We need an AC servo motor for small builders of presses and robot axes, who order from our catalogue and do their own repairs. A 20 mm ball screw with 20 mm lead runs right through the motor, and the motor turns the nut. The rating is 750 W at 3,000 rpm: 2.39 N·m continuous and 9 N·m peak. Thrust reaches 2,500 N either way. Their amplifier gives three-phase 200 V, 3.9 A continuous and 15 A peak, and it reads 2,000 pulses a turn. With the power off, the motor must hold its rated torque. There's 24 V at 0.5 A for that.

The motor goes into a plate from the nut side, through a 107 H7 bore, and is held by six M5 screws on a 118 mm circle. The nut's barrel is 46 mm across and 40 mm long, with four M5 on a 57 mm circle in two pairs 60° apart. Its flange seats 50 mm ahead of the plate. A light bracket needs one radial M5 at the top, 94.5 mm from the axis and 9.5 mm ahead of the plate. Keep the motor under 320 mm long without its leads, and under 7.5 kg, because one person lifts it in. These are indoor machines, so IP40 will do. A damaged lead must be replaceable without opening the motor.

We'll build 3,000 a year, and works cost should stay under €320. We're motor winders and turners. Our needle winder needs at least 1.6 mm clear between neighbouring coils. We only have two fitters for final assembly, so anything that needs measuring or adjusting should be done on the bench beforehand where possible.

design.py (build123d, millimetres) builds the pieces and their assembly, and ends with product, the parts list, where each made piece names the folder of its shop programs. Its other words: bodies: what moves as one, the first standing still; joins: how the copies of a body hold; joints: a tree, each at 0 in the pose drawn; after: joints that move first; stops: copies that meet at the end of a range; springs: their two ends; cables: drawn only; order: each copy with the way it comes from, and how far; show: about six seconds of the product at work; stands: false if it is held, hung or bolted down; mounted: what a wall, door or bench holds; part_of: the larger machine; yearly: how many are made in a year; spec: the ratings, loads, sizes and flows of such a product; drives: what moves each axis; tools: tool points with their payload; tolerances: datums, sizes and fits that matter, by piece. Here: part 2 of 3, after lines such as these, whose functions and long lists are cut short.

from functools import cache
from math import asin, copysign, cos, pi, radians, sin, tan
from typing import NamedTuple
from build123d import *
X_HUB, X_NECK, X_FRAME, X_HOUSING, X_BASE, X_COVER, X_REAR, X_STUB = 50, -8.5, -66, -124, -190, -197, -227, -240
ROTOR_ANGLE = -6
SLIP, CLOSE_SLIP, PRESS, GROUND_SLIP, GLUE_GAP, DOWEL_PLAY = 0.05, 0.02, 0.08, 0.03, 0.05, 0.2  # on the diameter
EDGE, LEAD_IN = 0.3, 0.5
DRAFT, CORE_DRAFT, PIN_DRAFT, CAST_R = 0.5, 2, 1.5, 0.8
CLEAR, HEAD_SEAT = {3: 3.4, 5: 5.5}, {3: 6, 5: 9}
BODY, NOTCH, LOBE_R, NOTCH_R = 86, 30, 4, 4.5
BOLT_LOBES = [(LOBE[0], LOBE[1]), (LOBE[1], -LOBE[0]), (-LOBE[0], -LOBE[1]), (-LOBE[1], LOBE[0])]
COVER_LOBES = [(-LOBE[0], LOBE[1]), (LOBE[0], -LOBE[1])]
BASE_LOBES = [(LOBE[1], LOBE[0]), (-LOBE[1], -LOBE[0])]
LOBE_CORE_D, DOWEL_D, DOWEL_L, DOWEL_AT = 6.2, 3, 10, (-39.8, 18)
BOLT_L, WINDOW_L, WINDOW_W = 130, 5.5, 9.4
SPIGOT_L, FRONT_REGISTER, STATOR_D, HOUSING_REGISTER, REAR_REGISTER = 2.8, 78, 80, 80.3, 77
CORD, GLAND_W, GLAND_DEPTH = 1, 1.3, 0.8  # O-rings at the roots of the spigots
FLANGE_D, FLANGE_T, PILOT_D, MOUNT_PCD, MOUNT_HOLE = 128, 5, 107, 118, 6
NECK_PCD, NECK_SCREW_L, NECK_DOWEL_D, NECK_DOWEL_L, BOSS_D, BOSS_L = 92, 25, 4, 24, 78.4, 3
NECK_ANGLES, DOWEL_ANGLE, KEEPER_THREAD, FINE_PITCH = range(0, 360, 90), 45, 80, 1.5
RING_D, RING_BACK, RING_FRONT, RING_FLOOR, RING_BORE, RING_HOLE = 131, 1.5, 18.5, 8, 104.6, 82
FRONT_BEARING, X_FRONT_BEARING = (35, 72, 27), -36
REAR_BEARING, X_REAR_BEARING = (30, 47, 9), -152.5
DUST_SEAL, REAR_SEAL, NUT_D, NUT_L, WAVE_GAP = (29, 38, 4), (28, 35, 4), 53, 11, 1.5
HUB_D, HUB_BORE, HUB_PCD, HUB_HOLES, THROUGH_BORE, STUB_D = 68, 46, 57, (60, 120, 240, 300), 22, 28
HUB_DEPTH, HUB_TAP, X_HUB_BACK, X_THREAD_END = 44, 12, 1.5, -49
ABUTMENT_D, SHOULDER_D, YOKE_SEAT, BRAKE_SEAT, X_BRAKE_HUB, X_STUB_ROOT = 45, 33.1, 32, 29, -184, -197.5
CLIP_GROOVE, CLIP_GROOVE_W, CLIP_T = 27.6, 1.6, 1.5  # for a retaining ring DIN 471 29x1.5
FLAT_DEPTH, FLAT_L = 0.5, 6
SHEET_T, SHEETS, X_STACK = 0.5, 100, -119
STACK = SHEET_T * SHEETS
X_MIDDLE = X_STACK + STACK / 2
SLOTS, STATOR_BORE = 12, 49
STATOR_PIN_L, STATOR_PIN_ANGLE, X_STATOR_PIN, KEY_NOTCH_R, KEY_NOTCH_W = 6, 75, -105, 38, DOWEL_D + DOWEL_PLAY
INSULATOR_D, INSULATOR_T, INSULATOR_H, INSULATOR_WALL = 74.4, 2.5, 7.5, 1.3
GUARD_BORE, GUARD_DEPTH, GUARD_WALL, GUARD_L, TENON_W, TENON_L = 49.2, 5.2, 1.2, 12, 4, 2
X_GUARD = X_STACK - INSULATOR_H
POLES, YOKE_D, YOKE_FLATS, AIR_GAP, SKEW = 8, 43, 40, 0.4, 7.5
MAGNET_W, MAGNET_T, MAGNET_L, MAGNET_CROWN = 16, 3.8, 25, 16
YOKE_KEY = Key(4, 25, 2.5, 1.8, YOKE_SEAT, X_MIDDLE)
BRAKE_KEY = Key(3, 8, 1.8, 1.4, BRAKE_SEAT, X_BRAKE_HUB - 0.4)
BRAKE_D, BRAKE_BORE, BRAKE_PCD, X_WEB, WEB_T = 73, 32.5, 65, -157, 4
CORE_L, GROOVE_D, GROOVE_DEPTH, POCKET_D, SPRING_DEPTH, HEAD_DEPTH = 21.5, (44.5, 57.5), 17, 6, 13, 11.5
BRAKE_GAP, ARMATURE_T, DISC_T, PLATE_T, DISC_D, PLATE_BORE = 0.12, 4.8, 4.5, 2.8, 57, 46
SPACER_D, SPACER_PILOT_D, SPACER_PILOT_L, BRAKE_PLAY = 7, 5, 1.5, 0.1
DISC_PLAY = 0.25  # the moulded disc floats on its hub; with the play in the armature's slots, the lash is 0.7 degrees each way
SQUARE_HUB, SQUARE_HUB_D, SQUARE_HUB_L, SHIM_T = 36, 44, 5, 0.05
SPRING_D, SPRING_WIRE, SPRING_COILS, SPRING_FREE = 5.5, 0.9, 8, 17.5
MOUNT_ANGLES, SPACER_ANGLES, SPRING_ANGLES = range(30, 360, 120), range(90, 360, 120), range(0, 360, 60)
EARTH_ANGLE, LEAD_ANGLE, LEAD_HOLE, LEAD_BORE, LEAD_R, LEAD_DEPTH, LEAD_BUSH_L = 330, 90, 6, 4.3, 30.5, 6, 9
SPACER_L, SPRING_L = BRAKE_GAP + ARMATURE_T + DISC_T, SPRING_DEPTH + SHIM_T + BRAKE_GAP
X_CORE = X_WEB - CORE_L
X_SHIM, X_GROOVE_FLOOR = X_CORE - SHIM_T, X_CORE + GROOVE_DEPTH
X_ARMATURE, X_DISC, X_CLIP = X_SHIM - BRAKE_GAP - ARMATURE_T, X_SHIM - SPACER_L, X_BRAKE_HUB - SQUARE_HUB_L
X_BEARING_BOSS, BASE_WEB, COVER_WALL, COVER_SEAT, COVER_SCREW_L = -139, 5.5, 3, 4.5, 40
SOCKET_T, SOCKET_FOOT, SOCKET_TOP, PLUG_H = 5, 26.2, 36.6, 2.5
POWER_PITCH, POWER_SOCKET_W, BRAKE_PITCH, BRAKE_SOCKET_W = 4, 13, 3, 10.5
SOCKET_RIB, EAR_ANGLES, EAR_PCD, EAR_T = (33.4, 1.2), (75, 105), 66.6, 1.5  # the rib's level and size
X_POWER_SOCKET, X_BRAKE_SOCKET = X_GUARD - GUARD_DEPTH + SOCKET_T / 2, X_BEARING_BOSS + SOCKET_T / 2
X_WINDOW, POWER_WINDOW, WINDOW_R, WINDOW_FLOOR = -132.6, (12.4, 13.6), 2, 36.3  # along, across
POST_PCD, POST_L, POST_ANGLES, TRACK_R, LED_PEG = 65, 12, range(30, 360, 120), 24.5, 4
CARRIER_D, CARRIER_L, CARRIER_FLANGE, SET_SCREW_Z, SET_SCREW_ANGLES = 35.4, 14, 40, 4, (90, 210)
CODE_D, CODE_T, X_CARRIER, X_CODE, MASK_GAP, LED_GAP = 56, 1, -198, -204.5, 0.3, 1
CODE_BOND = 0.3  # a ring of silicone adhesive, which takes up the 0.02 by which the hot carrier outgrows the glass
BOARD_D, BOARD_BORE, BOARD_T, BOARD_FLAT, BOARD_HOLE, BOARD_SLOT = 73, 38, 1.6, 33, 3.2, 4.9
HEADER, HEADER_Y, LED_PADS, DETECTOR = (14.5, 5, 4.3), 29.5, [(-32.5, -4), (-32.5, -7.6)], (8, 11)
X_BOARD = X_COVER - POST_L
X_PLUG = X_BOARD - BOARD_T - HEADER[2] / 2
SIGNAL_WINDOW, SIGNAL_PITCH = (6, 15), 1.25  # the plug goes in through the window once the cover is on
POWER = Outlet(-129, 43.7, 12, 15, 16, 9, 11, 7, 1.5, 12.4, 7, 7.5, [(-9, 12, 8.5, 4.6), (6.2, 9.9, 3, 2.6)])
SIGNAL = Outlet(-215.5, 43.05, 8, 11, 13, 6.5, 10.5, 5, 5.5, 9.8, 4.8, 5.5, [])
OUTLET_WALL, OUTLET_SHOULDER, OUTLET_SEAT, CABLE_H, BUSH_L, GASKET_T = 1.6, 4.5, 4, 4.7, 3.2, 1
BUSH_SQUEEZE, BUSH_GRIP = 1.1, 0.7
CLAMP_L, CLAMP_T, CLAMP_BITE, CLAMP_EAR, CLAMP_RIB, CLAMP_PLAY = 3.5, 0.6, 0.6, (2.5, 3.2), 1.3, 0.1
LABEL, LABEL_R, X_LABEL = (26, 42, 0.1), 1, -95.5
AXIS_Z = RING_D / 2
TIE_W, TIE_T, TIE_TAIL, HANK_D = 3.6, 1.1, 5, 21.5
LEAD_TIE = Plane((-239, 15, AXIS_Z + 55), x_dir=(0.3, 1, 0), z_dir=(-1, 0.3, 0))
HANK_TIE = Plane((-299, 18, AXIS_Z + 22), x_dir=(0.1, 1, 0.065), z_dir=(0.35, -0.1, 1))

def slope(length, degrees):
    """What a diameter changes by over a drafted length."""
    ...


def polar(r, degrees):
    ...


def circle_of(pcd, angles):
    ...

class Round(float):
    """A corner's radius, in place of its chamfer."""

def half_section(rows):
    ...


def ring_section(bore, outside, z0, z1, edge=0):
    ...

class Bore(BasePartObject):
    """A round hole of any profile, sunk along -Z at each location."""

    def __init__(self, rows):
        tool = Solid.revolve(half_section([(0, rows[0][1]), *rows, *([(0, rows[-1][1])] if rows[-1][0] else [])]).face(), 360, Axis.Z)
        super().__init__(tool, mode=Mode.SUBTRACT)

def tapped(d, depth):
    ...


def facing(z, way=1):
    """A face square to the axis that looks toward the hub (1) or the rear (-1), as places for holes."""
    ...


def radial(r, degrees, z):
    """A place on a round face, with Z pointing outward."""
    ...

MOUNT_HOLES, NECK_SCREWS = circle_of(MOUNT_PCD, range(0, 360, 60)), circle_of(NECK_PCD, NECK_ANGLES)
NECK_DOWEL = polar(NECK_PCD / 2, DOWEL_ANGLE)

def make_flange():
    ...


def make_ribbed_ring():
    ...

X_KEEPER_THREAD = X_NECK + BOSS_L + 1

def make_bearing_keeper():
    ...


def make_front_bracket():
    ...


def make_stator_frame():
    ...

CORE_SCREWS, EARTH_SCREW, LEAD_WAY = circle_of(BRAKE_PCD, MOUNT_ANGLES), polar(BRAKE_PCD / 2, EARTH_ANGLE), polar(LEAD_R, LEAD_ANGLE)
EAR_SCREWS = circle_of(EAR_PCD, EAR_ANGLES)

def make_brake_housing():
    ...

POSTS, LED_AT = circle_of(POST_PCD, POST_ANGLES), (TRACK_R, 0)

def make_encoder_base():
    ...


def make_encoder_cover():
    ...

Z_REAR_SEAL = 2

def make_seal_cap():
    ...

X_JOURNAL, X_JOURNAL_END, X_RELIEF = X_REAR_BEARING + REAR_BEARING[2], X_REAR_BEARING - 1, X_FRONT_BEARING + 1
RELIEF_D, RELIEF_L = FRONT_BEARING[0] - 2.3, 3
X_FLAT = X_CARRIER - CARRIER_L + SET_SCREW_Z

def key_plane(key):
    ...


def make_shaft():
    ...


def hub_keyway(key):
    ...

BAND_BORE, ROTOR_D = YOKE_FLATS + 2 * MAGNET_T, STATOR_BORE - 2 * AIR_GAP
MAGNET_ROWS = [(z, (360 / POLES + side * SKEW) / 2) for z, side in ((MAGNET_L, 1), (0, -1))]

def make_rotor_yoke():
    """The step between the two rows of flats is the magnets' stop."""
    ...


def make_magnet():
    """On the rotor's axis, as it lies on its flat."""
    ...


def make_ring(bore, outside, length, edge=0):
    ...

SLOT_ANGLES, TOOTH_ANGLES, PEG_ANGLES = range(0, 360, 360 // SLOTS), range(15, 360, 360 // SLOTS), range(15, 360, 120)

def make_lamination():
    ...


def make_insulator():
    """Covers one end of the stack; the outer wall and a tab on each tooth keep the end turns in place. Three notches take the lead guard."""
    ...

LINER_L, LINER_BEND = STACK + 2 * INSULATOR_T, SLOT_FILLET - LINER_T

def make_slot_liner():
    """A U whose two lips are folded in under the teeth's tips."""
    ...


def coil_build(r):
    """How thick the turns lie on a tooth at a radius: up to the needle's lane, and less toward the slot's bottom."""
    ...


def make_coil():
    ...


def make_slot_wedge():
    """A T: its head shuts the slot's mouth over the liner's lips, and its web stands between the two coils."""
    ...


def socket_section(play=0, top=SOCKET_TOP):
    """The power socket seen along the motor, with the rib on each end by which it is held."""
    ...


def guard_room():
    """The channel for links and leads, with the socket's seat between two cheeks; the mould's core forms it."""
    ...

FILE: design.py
def make_lead_guard():
    """Z toward the rear. It covers the winding's links, holds their socket, and its sleeve keeps every wire off the shaft."""
    floor, sleeve = GUARD_DEPTH + GUARD_WALL, GUARD_BORE + 2 * GUARD_WALL
    with BuildPart() as ring:
        revolve(half_section([(GUARD_BORE, 0), (INSULATOR_D, 0), (INSULATOR_D - slope(floor, 1), floor, Round(1)), (sleeve + 0.5, floor, Round(0.4)),
                              (sleeve + 0.3, GUARD_L), (GUARD_BORE + slope(GUARD_L, 1), GUARD_L)]))
        add(guard_room(), mode=Mode.SUBTRACT)
        with BuildSketch():
            with PolarLocations(INSULATOR_D / 2, len(PEG_ANGLES), 180 - PEG_ANGLES[0]):
                Rectangle(4 * GUARD_WALL, TENON_W)
            Circle(INSULATOR_D / 2, mode=Mode.INTERSECT)
            Circle(INSULATOR_D / 2 - GUARD_WALL, mode=Mode.SUBTRACT)
        extrude(amount=-TENON_L, taper=1)
    return ring.part


# ======================================================================== brake
CORE_PROFILE = [(BRAKE_BORE, 0, EDGE), (BRAKE_D - SLIP, 0, LEAD_IN), (BRAKE_D - SLIP, CORE_L, LEAD_IN), (BRAKE_BORE, CORE_L, EDGE)]
SPACERS, SPRINGS = circle_of(BRAKE_PCD, SPACER_ANGLES), circle_of(BRAKE_PCD, SPRING_ANGLES)
SPACER_TAP, SPACER_SEAT, SPACER_SLOT, COUNTERSINK = 9, SPACER_PILOT_L + 0.7, SPACER_D + BRAKE_PLAY, 6.8
SPACER_SLOT_R = BRAKE_PCD / 2 - 0.3  # the slots run on past the spacers, which bear on their sides only


def make_brake_core():
    """z = 0 is the pole face."""
    with BuildPart() as core:
        revolve(half_section(CORE_PROFILE))
        revolve(ring_section(*GROOVE_D, 0, GROOVE_DEPTH), mode=Mode.SUBTRACT)
        with facing(0, -1)(SPRINGS):
            Hole(POCKET_D / 2, SPRING_DEPTH)
        with facing(0, -1)(CORE_SCREWS):
            CounterBoreHole(CLEAR[3] / 2, POCKET_D / 2, HEAD_DEPTH)
        with facing(0, -1)(SPACERS):
            Bore(tapped(3, SPACER_TAP))
            Hole(SPACER_PILOT_D / 2, SPACER_SEAT)
        with facing(CORE_L)([LEAD_WAY]):
            Hole(LEAD_HOLE / 2, LEAD_DEPTH)
    return core.part


def shim_outline():
    with BuildSketch() as outline:
        Circle(BRAKE_D / 2)
        Circle(BRAKE_BORE / 2, mode=Mode.SUBTRACT)
        for holes, d in ((SPRINGS + CORE_SCREWS, POCKET_D), (SPACERS, SPACER_PILOT_D + 0.2)):
            with Locations(holes):
                Circle(d / 2, mode=Mode.SUBTRACT)
    return outline.sketch


def make_brake_shim():
    """Non-magnetic: it keeps the armature from sticking to the poles."""
    with BuildPart() as shim:
        extrude(shim_outline(), SHIM_T)
    return shim.part


def make_armature():
    """The core's screws pass through armature and plate, so that the brake goes in and comes out whole."""
    with BuildPart() as armature:
        revolve(ring_section(BRAKE_BORE, BRAKE_D, 0, ARMATURE_T))
        with Locations(CORE_SCREWS):
            Hole(POCKET_D / 2)
        with BuildSketch():
            with PolarLocations(SPACER_SLOT_R + SPACER_SLOT / 2, len(SPACERS), SPACER_ANGLES[0]):
                SlotCenterToCenter(SPACER_SLOT, SPACER_SLOT)
        extrude(amount=ARMATURE_T, mode=Mode.SUBTRACT)
    return armature.part


def make_brake_plate():
    with BuildPart() as plate:
        revolve(ring_section(PLATE_BORE, BRAKE_D, 0, PLATE_T))
        with Locations(CORE_SCREWS):
            Hole(POCKET_D / 2)
        with facing(0, -1)(SPACERS):
            CounterSinkHole(CLEAR[3] / 2, COUNTERSINK / 2, counter_sink_angle=90)
    return plate.part


SPACER_PROFILE = [(3.2, 0), (SPACER_D, 0, EDGE), (SPACER_D, SPACER_L), (SPACER_PILOT_D - SLIP, SPACER_L),
                  (SPACER_PILOT_D - SLIP, SPACER_L + SPACER_PILOT_L, EDGE), (3.2, SPACER_L + SPACER_PILOT_L)]


def make_brake_spacer():
    with BuildPart() as spacer:
        revolve(half_section(SPACER_PROFILE))
    return spacer.part


def hub_square(play):
    """The square stands on a corner, so that the keyway lies in full metal."""
    with BuildSketch() as square:
        Rectangle(SQUARE_HUB + play, SQUARE_HUB + play, rotation=45)
        Circle(SQUARE_HUB_D / 2 + play, mode=Mode.INTERSECT)
    return square.sketch


DISC_STOCK = 0.3


def pressed_friction_disc():
    back, front = -DISC_STOCK, DISC_T + DISC_STOCK
    with BuildPart() as disc:
        revolve(half_section([(0, back), (DISC_D - slope(front - back, 1), back), (DISC_D, front), (0, front)]))
        extrude(Pos(0, 0, back) * hub_square(DISC_PLAY), front - back, taper=-DRAFT, mode=Mode.SUBTRACT)
    return disc.part


def make_friction_disc():
    """Faced on both sides: its thickness is part of the air gap."""
    with BuildPart() as disc:
        add(pressed_friction_disc())
        revolve(ring_section(0, BRAKE_D, 0, DISC_T), mode=Mode.INTERSECT)
    return disc.part


BRAKE_HUB_PROFILE = [(BRAKE_SEAT, 0, 0.2), (SQUARE_HUB_D, 0, LEAD_IN), (SQUARE_HUB_D, SQUARE_HUB_L, LEAD_IN), (BRAKE_SEAT, SQUARE_HUB_L, 0.2)]


def make_brake_hub():
    with BuildPart() as hub:
        revolve(half_section(BRAKE_HUB_PROFILE))
        with BuildSketch():
            Rectangle(SQUARE_HUB, SQUARE_HUB, rotation=45)
        extrude(amount=SQUARE_HUB_L, mode=Mode.INTERSECT)
        extrude(hub_keyway(BRAKE_KEY), SQUARE_HUB_L, mode=Mode.SUBTRACT)
    return hub.part


# ======================================================================== encoder
X_CARRIER_END = X_CARRIER - CARRIER_L
Z_CODE_SEAT = X_CODE + CODE_T - X_CARRIER_END
CODE_BORE = CARRIER_D + 2 * CODE_BOND
CARRIER_PROFILE = [(STUB_D + CLOSE_SLIP, 0, EDGE), (CARRIER_D, 0, LEAD_IN), (CARRIER_D, Z_CODE_SEAT),
                   (CARRIER_FLANGE, Z_CODE_SEAT), (CARRIER_FLANGE, CARRIER_L, LEAD_IN), (STUB_D + CLOSE_SLIP, CARRIER_L, 0.2)]


def make_disc_carrier():
    with BuildPart() as carrier:
        revolve(half_section(CARRIER_PROFILE))
        with Locations([radial(CARRIER_D / 2, a, SET_SCREW_Z) for a in SET_SCREW_ANGLES]):
            Hole(1.5, 6)
    return carrier.part


BOARD_ANGLES = [180 - a for a in POST_ANGLES]  # the board's parts face the rear


def make_encoder_board():
    with BuildPart() as board:
        with BuildSketch():
            Circle(BOARD_D / 2)
            Circle(BOARD_BORE / 2, mode=Mode.SUBTRACT)
            with Locations((0, BOARD_FLAT)):
                Rectangle(BOARD_D, BOARD_D, align=(Align.CENTER, Align.MIN), mode=Mode.SUBTRACT)
            with PolarLocations(POST_PCD / 2, len(BOARD_ANGLES), BOARD_ANGLES[0]):
                SlotOverall(BOARD_SLOT, BOARD_HOLE, rotation=90, mode=Mode.SUBTRACT)
        extrude(amount=BOARD_T)
    return board.part


# ======================================================================== cable outlets and label
def outlet_plan(o, inset=0):
    side = [(o.front - inset, o.half - o.front_cut - inset / 2), (o.front - o.front_cut - inset / 2, o.half - inset),
            (o.rear_cut - o.rear + inset / 2, o.half - inset), (inset - o.rear, o.half - o.rear_cut - inset / 2)]
    with BuildSketch() as plan:
        Polygon(*side, *[(x, -y) for x, y in side[::-1]], align=None)
        fillet(plan.vertices(), 1.5)
    return plan.sketch


def arch(o, x):
    """The opening for the bush's nose."""
    r = o.cable / 2 + 0.9
    with BuildSketch(Plane.YZ.offset(x)) as opening:
        with Locations((0, CABLE_H)):
            Circle(r)
        Polygon((-r - 0.15, 0), (r + 0.15, 0), (r, CABLE_H), (-r, CABLE_H), align=None)
    return opening.sketch


def clamp_station(o):
    """The middle of the jacket's clamp, in the outlet."""
    return OUTLET_WALL - o.rear + BUSH_L + CLAMP_RIB + CLAMP_PLAY + CLAMP_L / 2


def clamp_width(o):
    return o.cable - CLAMP_BITE + 2 * (CLAMP_T + CLAMP_EAR[0])


def outlet_room(o):
    """The inside of an outlet cover, which the mould's core forms."""
    wall, depth = OUTLET_WALL - o.rear, o.height - OUTLET_WALL
    with BuildPart() as room:
        with BuildSketch():
            with Locations((wall, 0)):
                Rectangle(o.front + o.rear - 2 * OUTLET_WALL, 2 * o.channel, align=(Align.MIN, Align.CENTER))
                Rectangle(BUSH_L, 2 * o.channel + 1.6, align=(Align.MIN, Align.CENTER))
            with Locations((clamp_station(o), 0)):
                seat = CLAMP_L + 2 * CLAMP_PLAY
                Rectangle(seat + 2 * CLAMP_RIB, 2 * o.half, mode=Mode.SUBTRACT)
                Rectangle(seat + 2 * CLAMP_RIB + 1, o.cable + 0.4)
                Rectangle(seat, clamp_width(o) + 0.4)
        extrude(amount=depth, taper=1)
        extrude(arch(o, -o.rear), OUTLET_WALL + 1)
        for x, y, length, width in o.pockets:
            with BuildSketch():
                with Locations((x, y), (x, -y)):
                    RectangleRounded(length, width, 1)
            extrude(amount=depth - 3.6, taper=PIN_DRAFT)
    return room.part


def make_outlet(o):
    """X along the motor, Z up from the gasket."""
    crown = [(o.half + 1, -1), (o.half + 1, o.height - OUTLET_SHOULDER), (o.ridge + 0.8, o.height - 0.9), (o.ridge, o.height)]
    with BuildPart() as outlet:
        extrude(outlet_plan(o), o.height, taper=2)
        chamfer(outlet.faces().sort_by(Axis.Z)[-1].edges(), 0.6)
        with BuildSketch(Plane.YZ):
            Polygon(*crown, *[(-y, z) for y, z in crown[::-1]], align=None)
        extrude(amount=BODY, both=True, mode=Mode.INTERSECT)
        add(outlet_room(o), mode=Mode.SUBTRACT)
        with BuildSketch(Plane.XY.offset(OUTLET_SEAT)):
            with Locations((0, o.screw + 3), (0, -o.screw - 3)):
                SlotCenterToCenter(6, 6, rotation=90)
        extrude(amount=o.height, taper=-1, mode=Mode.SUBTRACT)
        with facing(OUTLET_SEAT)([(0, o.screw), (0, -o.screw)]):
            Bore([(CLEAR[3] + 0.1, 0), (CLEAR[3], -OUTLET_SEAT)])
    return outlet.part


def make_power_outlet():
    return make_outlet(POWER)


def make_signal_outlet():
    return make_outlet(SIGNAL)


def make_bush(o):
    """Grips the cable's jacket; drawn free, higher than its pocket and narrower than the cable by about a tenth."""
    with BuildPart() as bush:
        with BuildSketch(Plane.YZ.offset(OUTLET_WALL - o.rear)):
            Rectangle(2 * o.channel + 1.4, o.height - OUTLET_WALL + BUSH_SQUEEZE, align=(Align.CENTER, Align.MIN))
        extrude(amount=BUSH_L)
        extrude(arch(o, -o.rear), OUTLET_WALL)
        with BuildSketch(Plane.YZ):
            with Locations((0, CABLE_H)):
                Circle((o.cable - BUSH_GRIP) / 2)
        extrude(amount=-o.rear, mode=Mode.SUBTRACT)
    return bush.part


def make_power_bush():
    return make_bush(POWER)


def make_signal_bush():
    return make_bush(SIGNAL)


def gasket_outline(o, window_at, window):
    """Its window keeps the wires off the metal's edge."""
    with BuildSketch() as outline:
        add(outlet_plan(o, 0.2))
        with Locations((window_at - o.station, 0)):
            RectangleRounded(*window, 1, mode=Mode.SUBTRACT)
        with Locations((0, o.screw + 3), (0, -o.screw - 3)):
            SlotCenterToCenter(6, CLEAR[3], rotation=90, mode=Mode.SUBTRACT)
    return outline.sketch


def make_power_gasket():
    with BuildPart() as gasket:
        extrude(gasket_outline(POWER, X_WINDOW, [size - 0.6 for size in POWER_WINDOW]), GASKET_T)
    return gasket.part


def make_signal_gasket():
    with BuildPart() as gasket:
        extrude(gasket_outline(SIGNAL, X_PLUG, (SIGNAL_WINDOW[0] - 1, SIGNAL_WINDOW[1] - 2)), GASKET_T)
    return gasket.part


def make_label():
    with BuildPart() as label:
        with BuildSketch():
            RectangleRounded(*LABEL[:2], LABEL_R)
        extrude(amount=LABEL[2])
    return label.part


# ======================================================================== bought parts
def make_cap_screw(d, length):
    head, key = {3: (5.5, 2.5), 5: (8.5, 4)}[d]
    with BuildPart() as screw:
        revolve(half_section([(0, -length), (d, -length, 0.12 * d), (d, 0), (head, 0), (head, d, 0.08 * d), (0, d)]))
        with BuildSketch(Plane.XY.offset(d)):
            RegularPolygon(key / 2, 6, major_radius=False)
        extrude(amount=-0.55 * d, mode=Mode.SUBTRACT)
    return screw.part


def make_pan_screw(d, length):
    head, height = {3: (5.6, 2.4), 4: (8, 3.1)}[d]
    with BuildPart() as screw:
        revolve(half_section([(0, -length), (d, -length, 0.12 * d), (d, 0), (head, 0), (head, height), (0, height)]))
        fillet(screw.edges().group_by(Axis.Z)[-1], 0.55 * height)
        with BuildSketch(Plane.XY.offset(height)):
            Rectangle(d, 0.22 * d)
            Rectangle(0.22 * d, d)
        extrude(amount=-0.55 * height, mode=Mode.SUBTRACT)
    return screw.part


def make_flush_screw(length, head):
    """M3, its top face at z = 0: countersunk, or a set screw if the head is no wider than the thread."""
    with BuildPart() as screw:
        revolve(half_section([(0, -length), (3, -length, 0.36), *([(3, (3 - head) / 2)] if head > 3 else []), (head, 0), (0, 0)]))
        with BuildSketch():
            RegularPolygon(1 if head > 3 else 0.75, 6, major_radius=False)
        extrude(amount=-1.5, mode=Mode.SUBTRACT)
    return screw.part


def make_dowel(d, length):
    return make_ring(0, d, length, 0.1 * d)


def make_key(key):
    with BuildPart() as part:
        with BuildSketch():
            SlotOverall(key.length, key.width + 0.02)  # tight in a P9 keyway
        extrude(amount=key.width)
    return part.part


def make_retaining_ring():
    """Its two eyes lie opposite the keyway."""
    with BuildPart() as ring:
        with BuildSketch():
            with Locations((0, 0.7)):
                Circle(CLIP_GROOVE / 2 + 2.7)
            eyes = circle_of(CLIP_GROOVE + 4.8, (260, 280))
            with Locations(eyes):
                Circle(2.4)
                Circle(1, mode=Mode.SUBTRACT)
            Circle(CLIP_GROOVE / 2, mode=Mode.SUBTRACT)
            Rectangle(2, BRAKE_D, align=(Align.CENTER, Align.MAX), mode=Mode.SUBTRACT)
        extrude(amount=CLIP_T)
    return ring.part


def make_o_ring(bore):
    with BuildPart() as ring:
        Torus((bore + CORD) / 2, CORD / 2)
    return ring.part


def ball_rows(bore, outside, width, play):
    """The section of the rows of balls: two in a wide bearing, else one."""
    ball, rows = 0.26 * (outside - bore), 2 if width > 20 else 1
    with BuildSketch(Plane.XZ) as balls:
        with Locations(((bore + outside) / 4, width / 2)):
            with GridLocations(0, 1.15 * ball, 1, rows):
                Circle(ball / 2 + play)
    return balls.sketch


def make_inner_ring(bore, outside, width):
    with BuildPart() as ring:
        revolve(ring_section(bore, bore + (outside - bore) / 3, 0, width, EDGE))
        revolve(ball_rows(bore, outside, width, 0.01), mode=Mode.SUBTRACT)
    return ring.part


def make_outer_ring(bore, outside, width):
    """The two seals lie a little below the faces."""
    # Balls, cage and seals are drawn as part of this ring
    inner, outer, sunk = bore + (outside - bore) / 3, outside - (outside - bore) / 3.4, 0.5
    with BuildPart() as ring:
        revolve(half_section([(inner + 0.1, sunk), (outer, sunk), (outer, 0), (outside, 0, LEAD_IN), (outside, width, LEAD_IN), (outer, width),
                              (outer, width - sunk), (inner + 0.1, width - sunk)]))
        revolve(ball_rows(bore, outside, width, 0))
    return ring.part


def make_lip_seal(bore, outside, width):
    """Its back is at z = width; the lip is drawn 0.15 into the shaft."""
    wall = (outside - bore) / 7
    with BuildPart() as seal:
        revolve(half_section([(outside - 2 * wall, 0), (outside, 0), (outside, width, EDGE), (bore + wall, width), (bore - 0.3, 0.3 * width),
                              (bore + wall, 0.1 * width), (bore + 2.4 * wall, 0.1 * width), (bore + 2.4 * wall, width - wall),
                              (outside - 2 * wall, width - wall)]))
    return seal.part


def make_lock_nut():
    with BuildPart() as nut:
        revolve(half_section([(FRONT_BEARING[0], 0), (NUT_D - 6, 0), (NUT_D, 3), (NUT_D, NUT_L - 2.5), (44, NUT_L), (FRONT_BEARING[0], NUT_L)]))
        with PolarLocations(NUT_D / 2, 4):
            Box(5, 5, 3 * NUT_L, mode=Mode.SUBTRACT)
    return nut.part


def make_wave_washer():
    """2.3 high when free; drawn 0.1 into the faces on which it presses."""
    strip, radius, width, waves = 0.5, 22, 2.4, 4
    rise = (WAVE_GAP - strip) / 2 + 0.1
    with BuildPart() as wave:
        for phase in range(0, 181, 30):
            with BuildSketch(Plane.XZ.rotated((0, 0, phase / waves))):
                with Locations((radius, rise * cos(radians(phase)))):
                    Rectangle(width, strip)
        loft()
        mirror(about=Plane.XZ)
    with BuildPart() as washer:
        with PolarLocations(0, waves):
            add(wave.part)
    return washer.part


def make_post():
    with BuildPart() as post:
        with BuildSketch():
            RegularPolygon(2.75, 6, major_radius=False)
        extrude(amount=POST_L)
        Cylinder(1.5, 5, align=(Align.CENTER, Align.CENTER, Align.MAX))
        with facing(POST_L)([(0, 0)]):
            Hole(1.5, 7)
    return post.part


def make_led():
    height = X_COVER - X_CODE - CODE_T - LED_GAP
    with BuildPart() as led:
        revolve(half_section([(0, -3), (LED_PEG - GLUE_GAP, -3, EDGE), (LED_PEG - GLUE_GAP, 0), (7, 0), (7, height - 1), (5, height - 1), (4, height),
                              (0, height)]))
    return led.part


def make_block(size):
    with BuildPart() as block:
        Box(*size, align=(Align.CENTER, Align.CENTER, Align.MIN))
    return block.part


def keyed_outline(length, width, z):
    """A plug's nose, with one corner cut so that it goes in one way only."""
    with BuildSketch(Plane.XY.offset(z)) as nose:
        Rectangle(length, width)
        chamfer(nose.vertices().group_by(Axis.X)[-1].sort_by(Axis.Y)[-1], 1)
    return nose.sketch


PLUG_GRIP, PLUG_NOSE = 0.05, 5.5


def mouth(width, grip=0):
    return keyed_outline(SOCKET_T - 1.8 + grip, width - 2 + grip, 0)


def make_power_socket():
    """Its mouth is at z = 0; the wires leave at one end."""
    with BuildPart() as socket:
        with BuildSketch(Plane.YZ):
            with Locations((0, -SOCKET_TOP)):
                add(socket_section())
        extrude(amount=SOCKET_T / 2, both=True)
        extrude(mouth(POWER_SOCKET_W), -PLUG_NOSE - 0.5, mode=Mode.SUBTRACT)
    return socket.part


def make_brake_socket():
    """Its mouth is at z = 0; two ears lie in its back."""
    with BuildPart() as socket:
        Box(SOCKET_T, BRAKE_SOCKET_W, SOCKET_TOP - SOCKET_FOOT, align=(Align.CENTER, Align.CENTER, Align.MAX))
        ear, level = EAR_SCREWS[0]
        with BuildSketch(Plane.YZ.offset(-SOCKET_T / 2)):
            with Locations((0, level - SOCKET_TOP)):
                SlotCenterToCenter(2 * ear, 6)
                with GridLocations(2 * ear, 0, 2, 1):
                    Circle(1.6, mode=Mode.SUBTRACT)
        extrude(amount=EAR_T)
        extrude(mouth(BRAKE_SOCKET_W), -PLUG_NOSE - 0.5, mode=Mode.SUBTRACT)
    return socket.part


def make_plug(socket_width):
    with BuildPart() as plug:
        Box(SOCKET_T - 1, socket_width - 1, PLUG_H, align=(Align.CENTER, Align.CENTER, Align.MIN))
        extrude(mouth(socket_width, PLUG_GRIP), -PLUG_NOSE)
    return plug.part


def make_ear_clamp(o):
    """Drawn pinched, round the jacket; X along the cable."""
    with BuildPart() as clamp:
        with BuildSketch(Plane.YZ):
            for inset, mode in ((0, Mode.ADD), (CLAMP_T, Mode.SUBTRACT)):
                Circle((o.cable - CLAMP_BITE) / 2 + CLAMP_T - inset, mode=mode)
                RectangleRounded(clamp_width(o) - 2 * inset, CLAMP_EAR[1] - 2 * inset, 0.9 - inset, mode=mode)
        extrude(amount=CLAMP_L / 2, both=True)
    return clamp.part


def make_signal_socket():
    """Its mouth is at z = 0."""
    with BuildPart() as socket:
        Box(HEADER[2], HEADER[0], HEADER[1], align=(Align.CENTER, Align.CENTER, Align.MAX))
        extrude(keyed_outline(HEADER[2] - 1.4, HEADER[0] - 2.4, 0), -3.5, mode=Mode.SUBTRACT)
    return socket.part


def make_signal_plug():
    with BuildPart() as plug:
        Box(HEADER[2] - 0.4, HEADER[0] - 2, 2, align=(Align.CENTER, Align.CENTER, Align.MIN))
        extrude(keyed_outline(HEADER[2] - 1.4 + PLUG_GRIP, HEADER[0] - 2.4 + PLUG_GRIP, 0), -3.3)
    return plug.part


TERMINAL_T, TERMINAL_BARREL, TERMINAL_ANGLE, LOCK_WASHER = 0.8, (11, 2.2), EARTH_ANGLE + 100, (4.3, 8, 0.5)


def make_earth_lug():
    with BuildPart() as lug:
        with BuildSketch():
            Circle(4)
            Rectangle(TERMINAL_BARREL[0], 3.4, align=(Align.MIN, Align.CENTER))
            Circle(2.15, mode=Mode.SUBTRACT)
        extrude(amount=TERMINAL_T)
        with Locations((TERMINAL_BARREL[0] - 2.5, 0, TERMINAL_BARREL[1])):
            Cylinder(1.7, 5, rotation=(0, 90, 0))
    return lug.part


def make_cable_tie(length, width):
    """Drawn shut round a bundle of that size; the tail leaves the head along X."""
    with BuildPart() as tie:
        with BuildSketch():
            RectangleRounded(length + 2 * TIE_T, width + 2 * TIE_T, width / 2 + TIE_T - 0.1)
            RectangleRounded(length, width, width / 2 - 0.1, mode=Mode.SUBTRACT)
            with Locations((length / 2 + 1, 0)):
                Rectangle(TIE_TAIL, TIE_T, align=(Align.MIN, Align.CENTER))
        extrude(amount=TIE_W / 2, both=True)
        with Locations((length / 2 + 2.5, 0)):
            Box(4.5, 5.5, TIE_W + 2)
    return tie.part


# ======================================================================== assembly
def at(x, across=(0, 0), turn=0):
    """A place on the axis, or beside it, with the piece's Z toward the hub."""
    return Plane((x, 0, AXIS_Z), x_dir=(0, 1, 0), z_dir=(1, 0, 0)).location * Pos(*across) * Rot(0, 0, turn)


def behind(x, across=(0, 0), turn=0):
    """The same, with the piece's Z toward the rear."""
    return at(x, across, turn) * Rot(0, 180, 0)


def on_rotor(x, turn=0):
    return at(x, turn=ROTOR_ANGLE + turn)


def above(x, level, y=0):
    return Pos(x, y, AXIS_Z + level)


if __name__ == "__main__":
    lamination, liner, coil, insulator, magnet = make_lamination(), make_slot_liner(), make_coil(), make_insulator(), make_magnet()
    wedge, spacer, spring, post = make_slot_wedge(), make_brake_spacer(), make_ring(SPRING_D - 2 * SPRING_WIRE, SPRING_D, SPRING_L), make_post()
    neck_screw, tie_bolt, cover_screw = make_cap_screw(5, NECK_SCREW_L), make_cap_screw(5, BOLT_L), make_cap_screw(3, COVER_SCREW_L)
    core_screw, base_screw, plate_screw, set_screw = make_cap_screw(3, 16), make_cap_screw(3, 12), make_flush_screw(20, 6.72), make_flush_screw(4, 3)
    outlet_screw, board_screw, socket_screw = make_cap_screw(3, 10), make_pan_screw(3, 6), make_pan_screw(3, 8)
    dowel, rear_o_ring = make_dowel(DOWEL_D, DOWEL_L), make_o_ring(REAR_REGISTER)
    assembly = Compound(children=[
        at(X_FRAME) * make_front_bracket(),  # Front bracket-1
        at(0) * make_flange(),  # Flange-1
        at(0) * make_ribbed_ring(),  # Ribbed ring-1
        at(RING_FLOOR - NECK_DOWEL_L, NECK_DOWEL) * make_dowel(NECK_DOWEL_D, NECK_DOWEL_L),  # Neck dowel-1
        *[at(RING_FLOOR, p) * neck_screw for p in NECK_SCREWS],  # Neck screw

        at(0) * make_bearing_keeper(),  # Bearing keeper-1
        at(X_FRONT_BEARING) * make_outer_ring(*FRONT_BEARING),  # Front bearing outer-1
        on_rotor(X_FRONT_BEARING) * make_inner_ring(*FRONT_BEARING),  # Front bearing inner-1
        on_rotor(0) * make_shaft(),  # Shaft-1
        on_rotor(X_FRONT_BEARING - NUT_L) * make_lock_nut(),  # Lock nut-1
        on_rotor(0) * key_plane(YOKE_KEY).location * make_key(YOKE_KEY),  # Yoke key-1
        on_rotor(X_STACK) * make_rotor_yoke(),  # Rotor yoke-1
        *[on_rotor(X_STACK + z, first + k * 360 / POLES) * magnet for z, first in MAGNET_ROWS for k in range(POLES)],  # Magnet
        on_rotor(X_STACK) * make_ring(BAND_BORE, ROTOR_D, 2 * MAGNET_L),  # Magnet band-1
        at(X_REAR_BEARING) * make_outer_ring(*REAR_BEARING),  # Rear bearing outer-1
        on_rotor(X_REAR_BEARING) * make_inner_ring(*REAR_BEARING),  # Rear bearing inner-1
        at(X_REAR_BEARING - WAVE_GAP / 2) * make_wave_washer(),  # Wave washer-1
        at(X_HOUSING) * make_stator_frame(),  # Stator frame-1
        *[at(X_STACK + k * SHEET_T) * lamination for k in range(SHEETS)],  # Lamination
        at(0) * radial(KEY_NOTCH_R + SLIP, STATOR_PIN_ANGLE, X_STATOR_PIN) * make_dowel(DOWEL_D, STATOR_PIN_L),  # Stator pin-1
        at(X_STACK + STACK) * insulator,  # Insulator-1
        behind(X_STACK, turn=2 * PEG_ANGLES[0] + 180) * insulator,  # Insulator-2
        *[at(X_MIDDLE, turn=a) * liner for a in SLOT_ANGLES],  # Slot liner
        *[at(X_MIDDLE, turn=a) * coil for a in TOOTH_ANGLES],  # Coil
        *[at(X_MIDDLE, turn=a) * wedge for a in SLOT_ANGLES],  # Slot wedge
        behind(X_GUARD) * make_lead_guard(),  # Lead guard-1
        *[at(x - DOWEL_L / 2, DOWEL_AT) * dowel for x in (X_FRAME, X_HOUSING)],  # Frame dowel
        at(X_FRAME - GLAND_DEPTH / 2) * make_o_ring(FRONT_REGISTER),  # Bracket O-ring-1
        at(X_HOUSING + GLAND_DEPTH / 2) * make_o_ring(STATOR_D),  # Housing O-ring-1
        at(X_BASE) * make_brake_housing(),  # Brake housing-1
        *[behind(X_BASE + WINDOW_L, p) * tie_bolt for p in BOLT_LOBES],  # Tie bolt
        at(X_BEARING_BOSS, EARTH_SCREW, TERMINAL_ANGLE) * make_earth_lug(),  # Earth lug-1
        at(X_BEARING_BOSS + TERMINAL_T, EARTH_SCREW) * make_ring(*LOCK_WASHER),  # Earth washer-1
        at(X_BEARING_BOSS + TERMINAL_T + LOCK_WASHER[2], EARTH_SCREW) * make_pan_screw(4, 8),  # Earth screw-1
        at(X_CORE) * make_brake_core(),  # Brake core-1
        at(X_CORE + 0.5) * make_ring(GROOVE_D[0] + 0.2, GROOVE_D[1] - 0.2, GROOVE_DEPTH - 0.5, EDGE),  # Brake coil-1
        at(X_GROOVE_FLOOR, LEAD_WAY) * make_ring(LEAD_BORE, LEAD_HOLE - GLUE_GAP, LEAD_BUSH_L, EDGE),  # Lead bush-1
        *[behind(X_CORE + HEAD_DEPTH, p) * core_screw for p in CORE_SCREWS],  # Core screw
        at(X_SHIM) * make_brake_shim(),  # Brake shim-1
        *[at(X_SHIM - BRAKE_GAP, p) * spring for p in SPRINGS],  # Brake spring
        *[at(X_DISC, p) * spacer for p in SPACERS],  # Brake spacer
        at(X_ARMATURE) * make_armature(),  # Armature-1
        on_rotor(0) * key_plane(BRAKE_KEY).location * make_key(BRAKE_KEY),  # Brake key-1
        on_rotor(X_CLIP) * make_brake_hub(),  # Brake hub-1
        on_rotor(X_CLIP - CLIP_T) * make_retaining_ring(),  # Retaining ring-1
        on_rotor(X_DISC) * make_friction_disc(),  # Friction disc-1
        at(X_DISC - PLATE_T) * make_brake_plate(),  # Brake plate-1
        *[behind(X_DISC - PLATE_T + 0.04, p) * plate_screw for p in SPACERS],  # Plate screw
        *[at(x) * rear_o_ring for x in (X_BASE + GLAND_DEPTH / 2, X_COVER - GLAND_DEPTH / 2)],  # Base O-ring
        at(X_COVER) * make_encoder_base(),  # Encoder base-1
        behind(X_COVER + DUST_SEAL[2]) * make_lip_seal(*DUST_SEAL),  # Dust seal-1
        *[behind(X_COVER, p) * base_screw for p in BASE_LOBES],  # Base screw
        behind(X_COVER, LED_AT) * make_led(),  # Encoder LED-1
        *[behind(X_COVER, p) * post for p in POSTS],  # Board post
        on_rotor(X_CARRIER) * make_ring(STUB_D + 0.1, CARRIER_FLANGE, X_STUB_ROOT - X_CARRIER),  # Carrier shim-1
        on_rotor(X_CARRIER_END) * make_disc_carrier(),  # Disc carrier-1
        on_rotor(X_CODE) * make_ring(CODE_BORE, CODE_D, CODE_T),  # Code disc-1
        *[on_rotor(X_FLAT) * radial(STUB_D / 2 + 4 - flat, a, 0) * set_screw for a, flat in zip(SET_SCREW_ANGLES, (FLAT_DEPTH, 0))],  # Set screw
        behind(X_BOARD) * make_encoder_board(),  # Encoder board-1
        at(X_BOARD, LED_AT) * make_block((*DETECTOR, X_CODE - MASK_GAP - X_BOARD)),  # Detector-1
        above(X_PLUG, HEADER_Y + HEADER[1] / 2) * make_signal_socket(),  # Signal socket-1
        above(X_PLUG, HEADER_Y + HEADER[1] / 2) * make_signal_plug(),  # Signal plug-1
        *[behind(X_BOARD - BOARD_T, p) * board_screw for p in POSTS],  # Board screw
        at(X_REAR) * make_encoder_cover(),  # Encoder cover-1
        at(X_REAR) * make_seal_cap(),  # Seal cap-1
        behind(X_REAR + Z_REAR_SEAL + REAR_SEAL[2]) * make_lip_seal(*REAR_SEAL),  # Rear seal-1
        *[behind(X_REAR + COVER_SEAT, p) * cover_screw for p in COVER_LOBES],  # Cover screw
        above(X_POWER_SOCKET, SOCKET_TOP) * make_power_socket(),  # Power socket-1
        above(X_POWER_SOCKET, SOCKET_TOP) * make_plug(POWER_SOCKET_W),  # Power plug-1
        above(X_BRAKE_SOCKET, SOCKET_TOP) * make_brake_socket(),  # Brake socket-1
        above(X_BRAKE_SOCKET, SOCKET_TOP) * make_plug(BRAKE_SOCKET_W),  # Brake plug-1
        *[at(X_BEARING_BOSS + EAR_T, p) * socket_screw for p in EAR_SCREWS],  # Socket screw
        above(POWER.station + clamp_station(POWER), POWER.level + CABLE_H) * make_ear_clamp(POWER),  # Power clamp-1
        above(SIGNAL.station + clamp_station(SIGNAL), SIGNAL.level + CABLE_H) * make_ear_clamp(SIGNAL),  # Signal clamp-1
        above(POWER.station, POWER.level - GASKET_T) * make_power_gasket(),  # Power gasket-1
        above(POWER.station, POWER.level) * make_power_bush(),  # Power bush-1
        above(POWER.station, POWER.level) * make_power_outlet(),  # Power outlet-1
        above(SIGNAL.station, SIGNAL.level - GASKET_T) * make_signal_gasket(),  # Signal gasket-1
        above(SIGNAL.station, SIGNAL.level) * make_signal_bush(),  # Signal bush-1
        above(SIGNAL.station, SIGNAL.level) * make_signal_outlet(),  # Signal outlet-1
        *[above(o.station, o.level + OUTLET_SEAT, side * o.screw) * outlet_screw for o in (POWER, SIGNAL) for side in (-1, 1)],  # Outlet screw
        above(X_LABEL, BODY / 2) * make_label(),  # Label-1
        LEAD_TIE.location * make_cable_tie(14.6, 8.6),  # Lead tie-1
        HANK_TIE.location * make_cable_tie(HANK_D, HANK_D),  # Hank tie-1
    ])


def made(folder, material, finish, **more):
    return {"folder": folder, "material": material, "finish": finish, **more}


def bought(name, material, finish, grams, **more):
    return {"bought": name, "material": material, "finish": finish, "grams": grams, **more}


def thread(male, d, pitch, z0, z1):
    return {"male": male, "d": d, "pitch": pitch, "from": [0, 0, z0], "to": [0, 0, z1]}


def band(d, z, limits):
    """The limits of a diameter about the piece's axis."""
    return {"at": [d / 2, 0, z], "size": list(limits)}


BLACK, BLACK_STEEL = "#141416 paint", "blackened steel"
FRONT_UNIT, REAR_UNIT = "double-row angular contact ball bearing 3207-2RS 35x72x27", "deep groove ball bearing 6906-2RS 30x47x9"
PIECES = {
    "Front bracket": made("front_bracket", "aluminium A380", BLACK),
    "Flange": made("flange", "aluminium 6061-T6", "aluminium", threads=[thread(False, KEEPER_THREAD, FINE_PITCH, FLANGE_T, X_KEEPER_THREAD - 0.5)]),
    "Ribbed ring": made("ribbed_ring", "aluminium A380", BLACK),
    "Bearing keeper": made("bearing_keeper", "aluminium 6061-T6", "aluminium",
                           threads=[thread(True, KEEPER_THREAD, FINE_PITCH, X_KEEPER_THREAD, FLANGE_T)]),
    "Stator frame": made("stator_frame", "aluminium 6063-T6", BLACK),
    "Brake housing": made("brake_housing", "aluminium A356", BLACK),
    "Encoder base": made("encoder_base", "aluminium A380", BLACK),
    "Encoder cover": made("encoder_cover", "aluminium A380", BLACK),
    "Seal cap": made("seal_cap", "aluminium 6061-T6", "aluminium"),
    "Shaft": made("shaft", "steel C45", "steel", threads=[thread(True, FRONT_BEARING[0], FINE_PITCH, X_THREAD_END, X_RELIEF - RELIEF_L)]),
    "Rotor yoke": made("rotor_yoke", "structural steel S355", "steel"),
    "Lamination": made("lamination", "electrical steel M400-50A", "steel"),
    "Insulator": made("insulator", "PBT-GF30 V0", "#e6dfc8 plastic"),
    "Slot liner": made("slot_liner", "PET", "#f2efe4 plastic"),
    "Slot wedge": made("slot_wedge", "PBT-GF30 V0", "#e6dfc8 plastic"),
    "Lead guard": made("lead_guard", "PBT-GF30 V0", "#e6dfc8 plastic"),
    "Brake core": made("brake_core", "free-cutting steel 11SMnPb30", "zinc steel"),
    "Brake shim": made("brake_shim", "stainless steel 304", "stainless steel"),
    "Armature": made("armature", "mild steel S235", "steel"),
    "Brake plate": made("brake_plate", "mild steel S235", "steel"),
    "Brake spacer": made("brake_spacer", "free-cutting steel 11SMnPb30", BLACK_STEEL),
    "Brake spring": made("brake_spring", "spring steel", "steel"),
    "Friction disc": made("friction_disc", "bakelite", "#5a4630 plastic"),  # a phenolic friction compound
    "Brake hub": made("brake_hub", "steel C45", "steel"),
    "Disc carrier": made("disc_carrier", "aluminium 6061-T6", "aluminium"),
    "Encoder board": made("encoder_board", "FR4", "green plastic"),
    "Power outlet": made("power_outlet", "PBT-GF30 V0", "#18181a plastic"),
    "Signal outlet": made("signal_outlet", "PBT-GF30 V0", "#18181a plastic"),
    "Power bush": made("power_bush", "rubber NBR", "black rubber"),
    "Signal bush": made("signal_bush", "rubber NBR", "black rubber"),
    "Power gasket": made("power_gasket", "rubber NBR", "black rubber"),
    "Signal gasket": made("signal_gasket", "rubber NBR", "black rubber"),
    "Label": made("label", "PET", "#c4c6c4 plastic"),
    "Front bearing outer": bought(FRONT_UNIT, "bearing steel 100Cr6", "steel", 310),
    "Front bearing inner": bought(FRONT_UNIT, "bearing steel 100Cr6", "steel", 130),
    "Rear bearing outer": bought(REAR_UNIT, "bearing steel 100Cr6", "steel", 32),
    "Rear bearing inner": bought(REAR_UNIT, "bearing steel 100Cr6", "steel", 17),
    "Dust seal": bought("radial shaft seal G 29x38x4, springless, greased", "rubber NBR", "black rubber", 4),
    "Rear seal": bought("radial shaft seal G 28x35x4, springless, greased", "rubber NBR", "black rubber", 3),
    "Lock nut": bought("slotted self-locking bearing nut GUK M35x1.5", "steel C45", "zinc steel", 70,
                       threads=[thread(False, FRONT_BEARING[0], FINE_PITCH, NUT_L, 0)]),
    "Wave washer": bought("wave spring washer 46.4x41.6x0.5, 2.3 high, 70 N at 1.5", "spring steel", BLACK_STEEL, 1.3, flexible=True),
    "Yoke key": bought("parallel key DIN 6885 A 4x4x25", "steel C45", "steel", 3),
    "Brake key": bought("parallel key DIN 6885 A 3x3x8", "steel C45", "steel", 0.5),
    "Retaining ring": bought("retaining ring (circlip) DIN 471 29x1.5", "spring steel", BLACK_STEEL, 3.2, flexible=True),
    "Carrier shim": bought("shim ring DIN 988 28x40, 0.2 to 0.8 thick to suit", "steel DC01", "steel", 2.5),
    "Magnet": bought("NdFeB loaf magnet N42SH, 16 x 3.8 x 25, crown R16", "NdFeB", "nickel", 9.3),  # north and south in turn
    "Magnet band": bought("aramid tape 10 x 0.25, wound wet with epoxy", "fabric", "#c9a23a plastic", 3),
    "Coil": bought("enamelled copper wire 0.71 mm class F, 38 turns, 3.9 A", "copper", "copper", 19),
    "Brake coil": bought("enamelled copper wire 0.265 mm, 1100 turns, taped and potted, 24 V 10.5 W", "copper", "copper", 90),
    "Code disc": bought("glass code disc 56x36x1, 2000 lines, index and three commutation tracks", "glass", "clear", 3.6),
    "Encoder LED": bought("infrared LED with collimating lens, 1.5 V 20 mA, to 110 C", "plastic", "clear", 0.5),
    "Detector": bought("six-channel photodetector with slit mask and comparators, 5 V 15 mA, to 115 C", "plastic", "black plastic", 0.7),
    "Board post": bought("hexagon spacer M3x12, male and female", "brass", "brass", 2.4,
                         threads=[thread(True, 3, 0.5, 0, -5), thread(False, 3, 0.5, POST_L, POST_L - 7)]),
    "Signal socket": bought("keyed side-entry socket JST SM09B-GHS-TB, 9 ways, 1 A", "plastic", "white plastic", 0.4),
    "Signal plug": bought("keyed crimp plug JST GHR-09V-S, 9 ways, 1 A", "plastic", "white plastic", 0.2),
    "Power socket": bought("keyed slide-in socket, 3 ways at 4 mm, 400 V 8 A, 15 A peak, to 130 C", "plastic", "black plastic", 1.2),
    "Power plug": bought("keyed crimp plug, 3 ways at 4 mm, 400 V 8 A, 15 A peak, to 130 C", "plastic", "black plastic", 0.8),
    "Brake socket": bought("keyed socket with screw ears, 3 ways at 3 mm, 250 V 8 A, to 130 C", "plastic", "white plastic", 1.2),
    "Brake plug": bought("keyed crimp plug, 3 ways at 3 mm, 250 V 8 A, to 130 C", "plastic", "white plastic", 0.6),
    "Power clamp": bought("two-ear crimp clamp 7 to 9, strain relief", "stainless steel 304", "stainless steel", 0.7),
    "Signal clamp": bought("two-ear crimp clamp 5 to 7, strain relief", "stainless steel 304", "stainless steel", 0.6),
    "Lead bush": bought("nylon bush 4.3x6x9", "PA6", "white plastic", 0.1),
    "Earth lug": bought("crimp ring terminal M4, 0.75 mm2", "copper", "tin", 0.7),
    "Earth washer": bought("toothed lock washer DIN 6797 A 4.3", "spring steel", "zinc steel", 0.1),
    "Tie bolt": bought(f"long socket head through bolt, M5 by {BOLT_L}, class 10.9", "bolt steel 23MnB4", BLACK_STEEL, 21.5,
                       threads=[thread(True, 5, 0.8, 22 - BOLT_L, -BOLT_L)]),
    "Lead tie": bought("nylon cable tie 3.6x100, cut short", "PA6", "white plastic", 0.3),
    "Hank tie": bought("nylon cable tie 3.6x200", "PA6", "white plastic", 0.9),
    "Neck screw": {"bought": f"ISO4762 M5x{NECK_SCREW_L}", "finish": BLACK_STEEL},
    "Cover screw": {"bought": f"ISO4762 M3x{COVER_SCREW_L}", "finish": BLACK_STEEL},
    "Core screw": {"bought": "ISO4762 M3x16"},
    "Base screw": {"bought": "ISO4762 M3x12"},
    "Plate screw": {"bought": "ISO10642 M3x20"},
    "Set screw": {"bought": "ISO4026 M3x4"},
    "Board screw": {"bought": "ISO7045 M3x6"},
    "Socket screw": {"bought": "ISO7045 M3x8"},
    "Outlet screw": {"bought": "ISO4762 M3x10", "finish": BLACK_STEEL},
    "Earth screw": {"bought": "ISO7045 M4x8"},
    "Neck dowel": {"bought": f"ISO2338 {NECK_DOWEL_D}x{NECK_DOWEL_L}"},
    "Frame dowel": {"bought": f"ISO2338 {DOWEL_D}x{DOWEL_L}"},
    "Stator pin": {"bought": f"ISO2338 {DOWEL_D}x{STATOR_PIN_L}"},
    "Bracket O-ring": {"bought": f"ORING {FRONT_REGISTER}x{CORD}"},
    "Housing O-ring": {"bought": f"ORING {STATOR_D}x{CORD}"},
    "Base O-ring": {"bought": f"ORING {REAR_REGISTER}x{CORD}"},
}


def copies(name, count):
    return [f"{name}-{k + 1}" for k in range(count)]


# ======================================================================== wiring
def way(point, direction=None):
    """A point of a cable, given from the motor's axis."""
    return ["frame", [point[0], point[1], point[2] + AXIS_Z], *([list(direction)] if direction else [])]


def round_axis(x, r, degrees, direction=None):
    return way((x, *polar(r, degrees)), direction or (0, *polar(1, degrees + 90)))


def strand(place, tie, sense):
    """A lead's passage through a tie."""
    return ["frame", list(tie.from_local_coords(place)), list(tie.z_dir * sense)]


def loop(reach, across, radius):
    """A loop that stands out from the coil's tie."""
    out = Vector(reach).normalized()
    side = (Vector(across) - out * out.dot(Vector(across))).normalized()
    middle = HANK_TIE.origin + Vector(reach) - out * radius
    return [["frame", list(middle + (out * c + side * s) * radius), list(side * c - out * s)] for c, s in (polar(1, a) for a in range(-105, 106, 35))]


def wire(d, colour, through):
    return {"d": d, "finish": f"{colour} plastic", "through": through}


FORWARD, BACKWARD, UP, DOWN = (1, 0, 0), (-1, 0, 0), (0, 0, 1), (0, 0, -1)
X_LINKS, X_LEADS, PLUG_TOP, STAR_R = X_GUARD - 1.4, X_GUARD - 3.9, SOCKET_TOP + PLUG_H, 32.8
PHASES = [("red", 105, 31), ("white", 135, 29.4), ("black", 165, 27.8)]  # colour, first coil, radius of its links
SIGNAL_LEVEL, POWER_LEVEL = SIGNAL.level + CABLE_H, POWER.level + CABLE_H
X_POWER_JACKET, X_SIGNAL_JACKET = (o.station + clamp_station(o) + CLAMP_L / 2 + 0.3 for o in (POWER, SIGNAL))


def coil_end(r, degrees, direction):
    return round_axis(X_MIDDLE - LINER_L / 2 - coil_build(r), r, degrees, direction)


def link(r, start, end):
    """Sleeved winding wire, from the end turns of one coil to those of another."""
    steps = max(1, round((end - start) / 30))
    arc = [round_axis(X_LINKS, r, start + 8 + k * (end - start - 16) / steps) for k in range(steps + 1)]
    return wire(1.1, "orange", [coil_end(r, start, BACKWARD), *arc, coil_end(r, end, FORWARD)])


def phase_lead(colour, first, r):
    """From the end of the power socket, along the lead guard, to the first coil of a phase."""
    start = 90 + asin(POWER_SOCKET_W / 2 / r) * 180 / pi
    arc = [round_axis(X_LEADS, r, a) for a in (start, *range(120, first - 5, 15))]
    return wire(1.5, colour, [*arc, coil_end(r, first + 6, FORWARD)])


def phase_core(colour, way_no):
    return wire(1.5, colour, [way((X_POWER_JACKET, 1.8 * way_no, POWER_LEVEL - 1.2), FORWARD),
                              way((X_POWER_SOCKET, POWER_PITCH * way_no, PLUG_TOP), DOWN)])


def looped_core(d, colour, way_no, lane):
    """From the power lead's jacket, forward in a loop and back between the phases, to the brake plug."""
    turn = X_POWER_SOCKET + 3.5
    return wire(d, colour, [way((X_POWER_JACKET, 0.3 * lane, POWER_LEVEL + 1.6), FORWARD), way((turn, 0.5 * lane, POWER_LEVEL + 3.7), FORWARD),
                            way((turn + 4.4, 0.8 * lane, POWER_LEVEL - 0.2), DOWN), way((turn, lane, POWER.level + 0.8), BACKWARD),
                            way((X_POWER_SOCKET - 2.6, lane, POWER.level - 0.4), (-1, 0, -0.4)),
                            way((X_BRAKE_SOCKET, BRAKE_PITCH * way_no, PLUG_TOP), DOWN)])


def brake_lead(way_no, side):
    """From the back of its socket, through the pocket that holds its slack and through the bush, to the coil."""
    through_bush = [way((x, side, r), BACKWARD) for x, r in ((X_WEB + WEB_T + 2, LEAD_R + 0.5), (X_GROOVE_FLOOR + 1.5, LEAD_R - 1.3))]
    return wire(1, "yellow", [way((X_BEARING_BOSS, BRAKE_PITCH * way_no, LEAD_R + 1), BACKWARD), *through_bush,
                              way((X_GROOVE_FLOOR - 0.4, side, GROOVE_D[1] / 2 + 0.1), (-1, 0, -0.3))])


def signal_core(colour, way_no):
    """From its crimp, up through the window, to its place in the jacket: the middle one in the centre, and eight round it."""
    y, (across, up) = SIGNAL_PITCH * way_no, polar(1.2 if way_no else 0, 90 - 45 * (way_no - copysign(0.5, way_no)))
    return wire(0.8, colour, [way((X_PLUG, y, HEADER_Y + HEADER[1] / 2 + 2), UP), way((X_PLUG, 0.7 * y, SIGNAL.level - 1), (0, -0.05 * y, 1)),
                              way((X_SIGNAL_JACKET, across, SIGNAL_LEVEL + up), BACKWARD)])


TERMINAL_END = Vector(EARTH_SCREW) + Vector(polar(TERMINAL_BARREL[0], TERMINAL_ANGLE))
SIGNAL_COLOURS = ("red", "black", "blue", "brown", "green", "purple", "white", "yellow", "grey")

# Rails, all from the host's amplifier, which holds the fuses, the overload trip and the stop circuit that cuts torque and brake supply:
#   U, V, W   200 V three-phase PWM, 3.9 A rated, 15 A peak: power lead (0.75 mm2) > power plug > socket > four coils a phase > star point
#   earth     power lead > brake plug > socket > ring terminal on its own screw in the brake housing
#   brake     24 V DC, 0.44 A, from the amplifier's brake output with its surge suppressor: power lead > brake plug > socket > brake coil
#   encoder   5 V DC, 0.15 A: signal lead (four shielded pairs) > signal plug > board > LED and detector; A, B and Z return as RS-422
CABLES = [
    {"d": POWER.cable, "finish": "black rubber", "through": [
        way((X_POWER_JACKET, 0, POWER_LEVEL), BACKWARD), way((-148, 0, POWER_LEVEL), BACKWARD), way((-178, 5, 51)), way((-205, 12, 56)),
        strand((3, 0), LEAD_TIE, 1), way((-268, 23, 49)), strand((-5.8, 3.8), HANK_TIE, -1), *loop((-22, -7, -50), (0.4, 1, 0), 18),
        strand((-5.8, -3.8), HANK_TIE, 1), *loop((17, -25, 63), (-1, 0.6, 0.6), 18), strand((0.9, -6.5), HANK_TIE, -1), way((-301, 14, -6)),
        way((-311, 14, -33))]},
    {"d": SIGNAL.cable, "finish": "black rubber", "through": [
        way((X_SIGNAL_JACKET, 0, SIGNAL_LEVEL), BACKWARD), way((-227, 0, SIGNAL_LEVEL), BACKWARD), strand((-3.8, 0), LEAD_TIE, 1),
        way((-266, 17, 54)), strand((0, 0.2), HANK_TIE, -1), *loop((-16, 3, -48), (-0.2, -1, 0), 14), strand((0.6, 7.6), HANK_TIE, 1),
        *loop((24, -4, 63), (0.4, 1, 0), 16.5), strand((5.8, 2.8), HANK_TIE, -1), *loop((-12, 1, -41), (1, -0.6, 0), 13),
        strand((6.6, -3), HANK_TIE, 1), way((-280, 32, 44)), way((-258, 37, 49))]},
    wire(1.8, "white", [["frame", list(HANK_TIE.from_local_coords(p))]
                        for p in ((HANK_D / 2 + TIE_TAIL, 0, 0), (50, 0, 0), (85, 0, 0.5), (122, -1, 3))]),
    # Inside: the leads' cores, phases, links between coils, star point, earth, brake and LED
    *[phase_core(phase[0], way_no) for way_no, phase in enumerate(PHASES, -1)],
    looped_core(1.5, "green", 1, 2), looped_core(1.1, "yellow", 0, -2), looped_core(1.1, "yellow", -1, -5.6),
    *[signal_core(colour, way_no) for way_no, colour in enumerate(SIGNAL_COLOURS, -4)],
    *[phase_lead(*phase) for phase in PHASES],
    *[link(r, first + 90 * k + 9, first + 90 * k + 84) for _, first, r in PHASES for k in range(3)],
    *[link(STAR_R, first + 266, first + 296) for _, first, _ in PHASES[:2]],
    wire(1.5, "green", [way((X_BRAKE_SOCKET, BRAKE_SOCKET_W / 2, 27.6), (0, 1, -0.2)),
                        *[round_axis(X_BRAKE_SOCKET, r, a, (0, *polar(1, a - 90))) for r, a in ((28.3, 65), (30, 40), (32, 15))],
                        way((X_BEARING_BOSS + TERMINAL_BARREL[1], TERMINAL_END.X, TERMINAL_END.Y), (0, *polar(-1, TERMINAL_ANGLE)))]),
    brake_lead(-1, -0.6), brake_lead(0, 0.6),
    *[wire(0.7, colour, [way((X_COVER - 2.5, TRACK_R + 3.4, z), (0, 1, 0)), way((X_BOARD + 3, -x, y), BACKWARD), way((X_BOARD, -x, y), BACKWARD)])
      for colour, z, (x, y) in zip(("red", "black"), (0.6, -0.6), LED_PADS)],
]


# ======================================================================== joins and order of assembly
def put(names, side=None, travel=30):
    return {"put": [names] if isinstance(names, str) else names, **({"from": list(side), "travel": travel} if side else {})}


def outward(degrees):
    return (0, *polar(1, degrees))


LAMINATIONS, MAGNETS = copies("Lamination", SHEETS), copies("Magnet", 2 * POLES)
COILS, LINERS, WEDGES = (copies(name, SLOTS) for name in ("Coil", "Slot liner", "Slot wedge"))
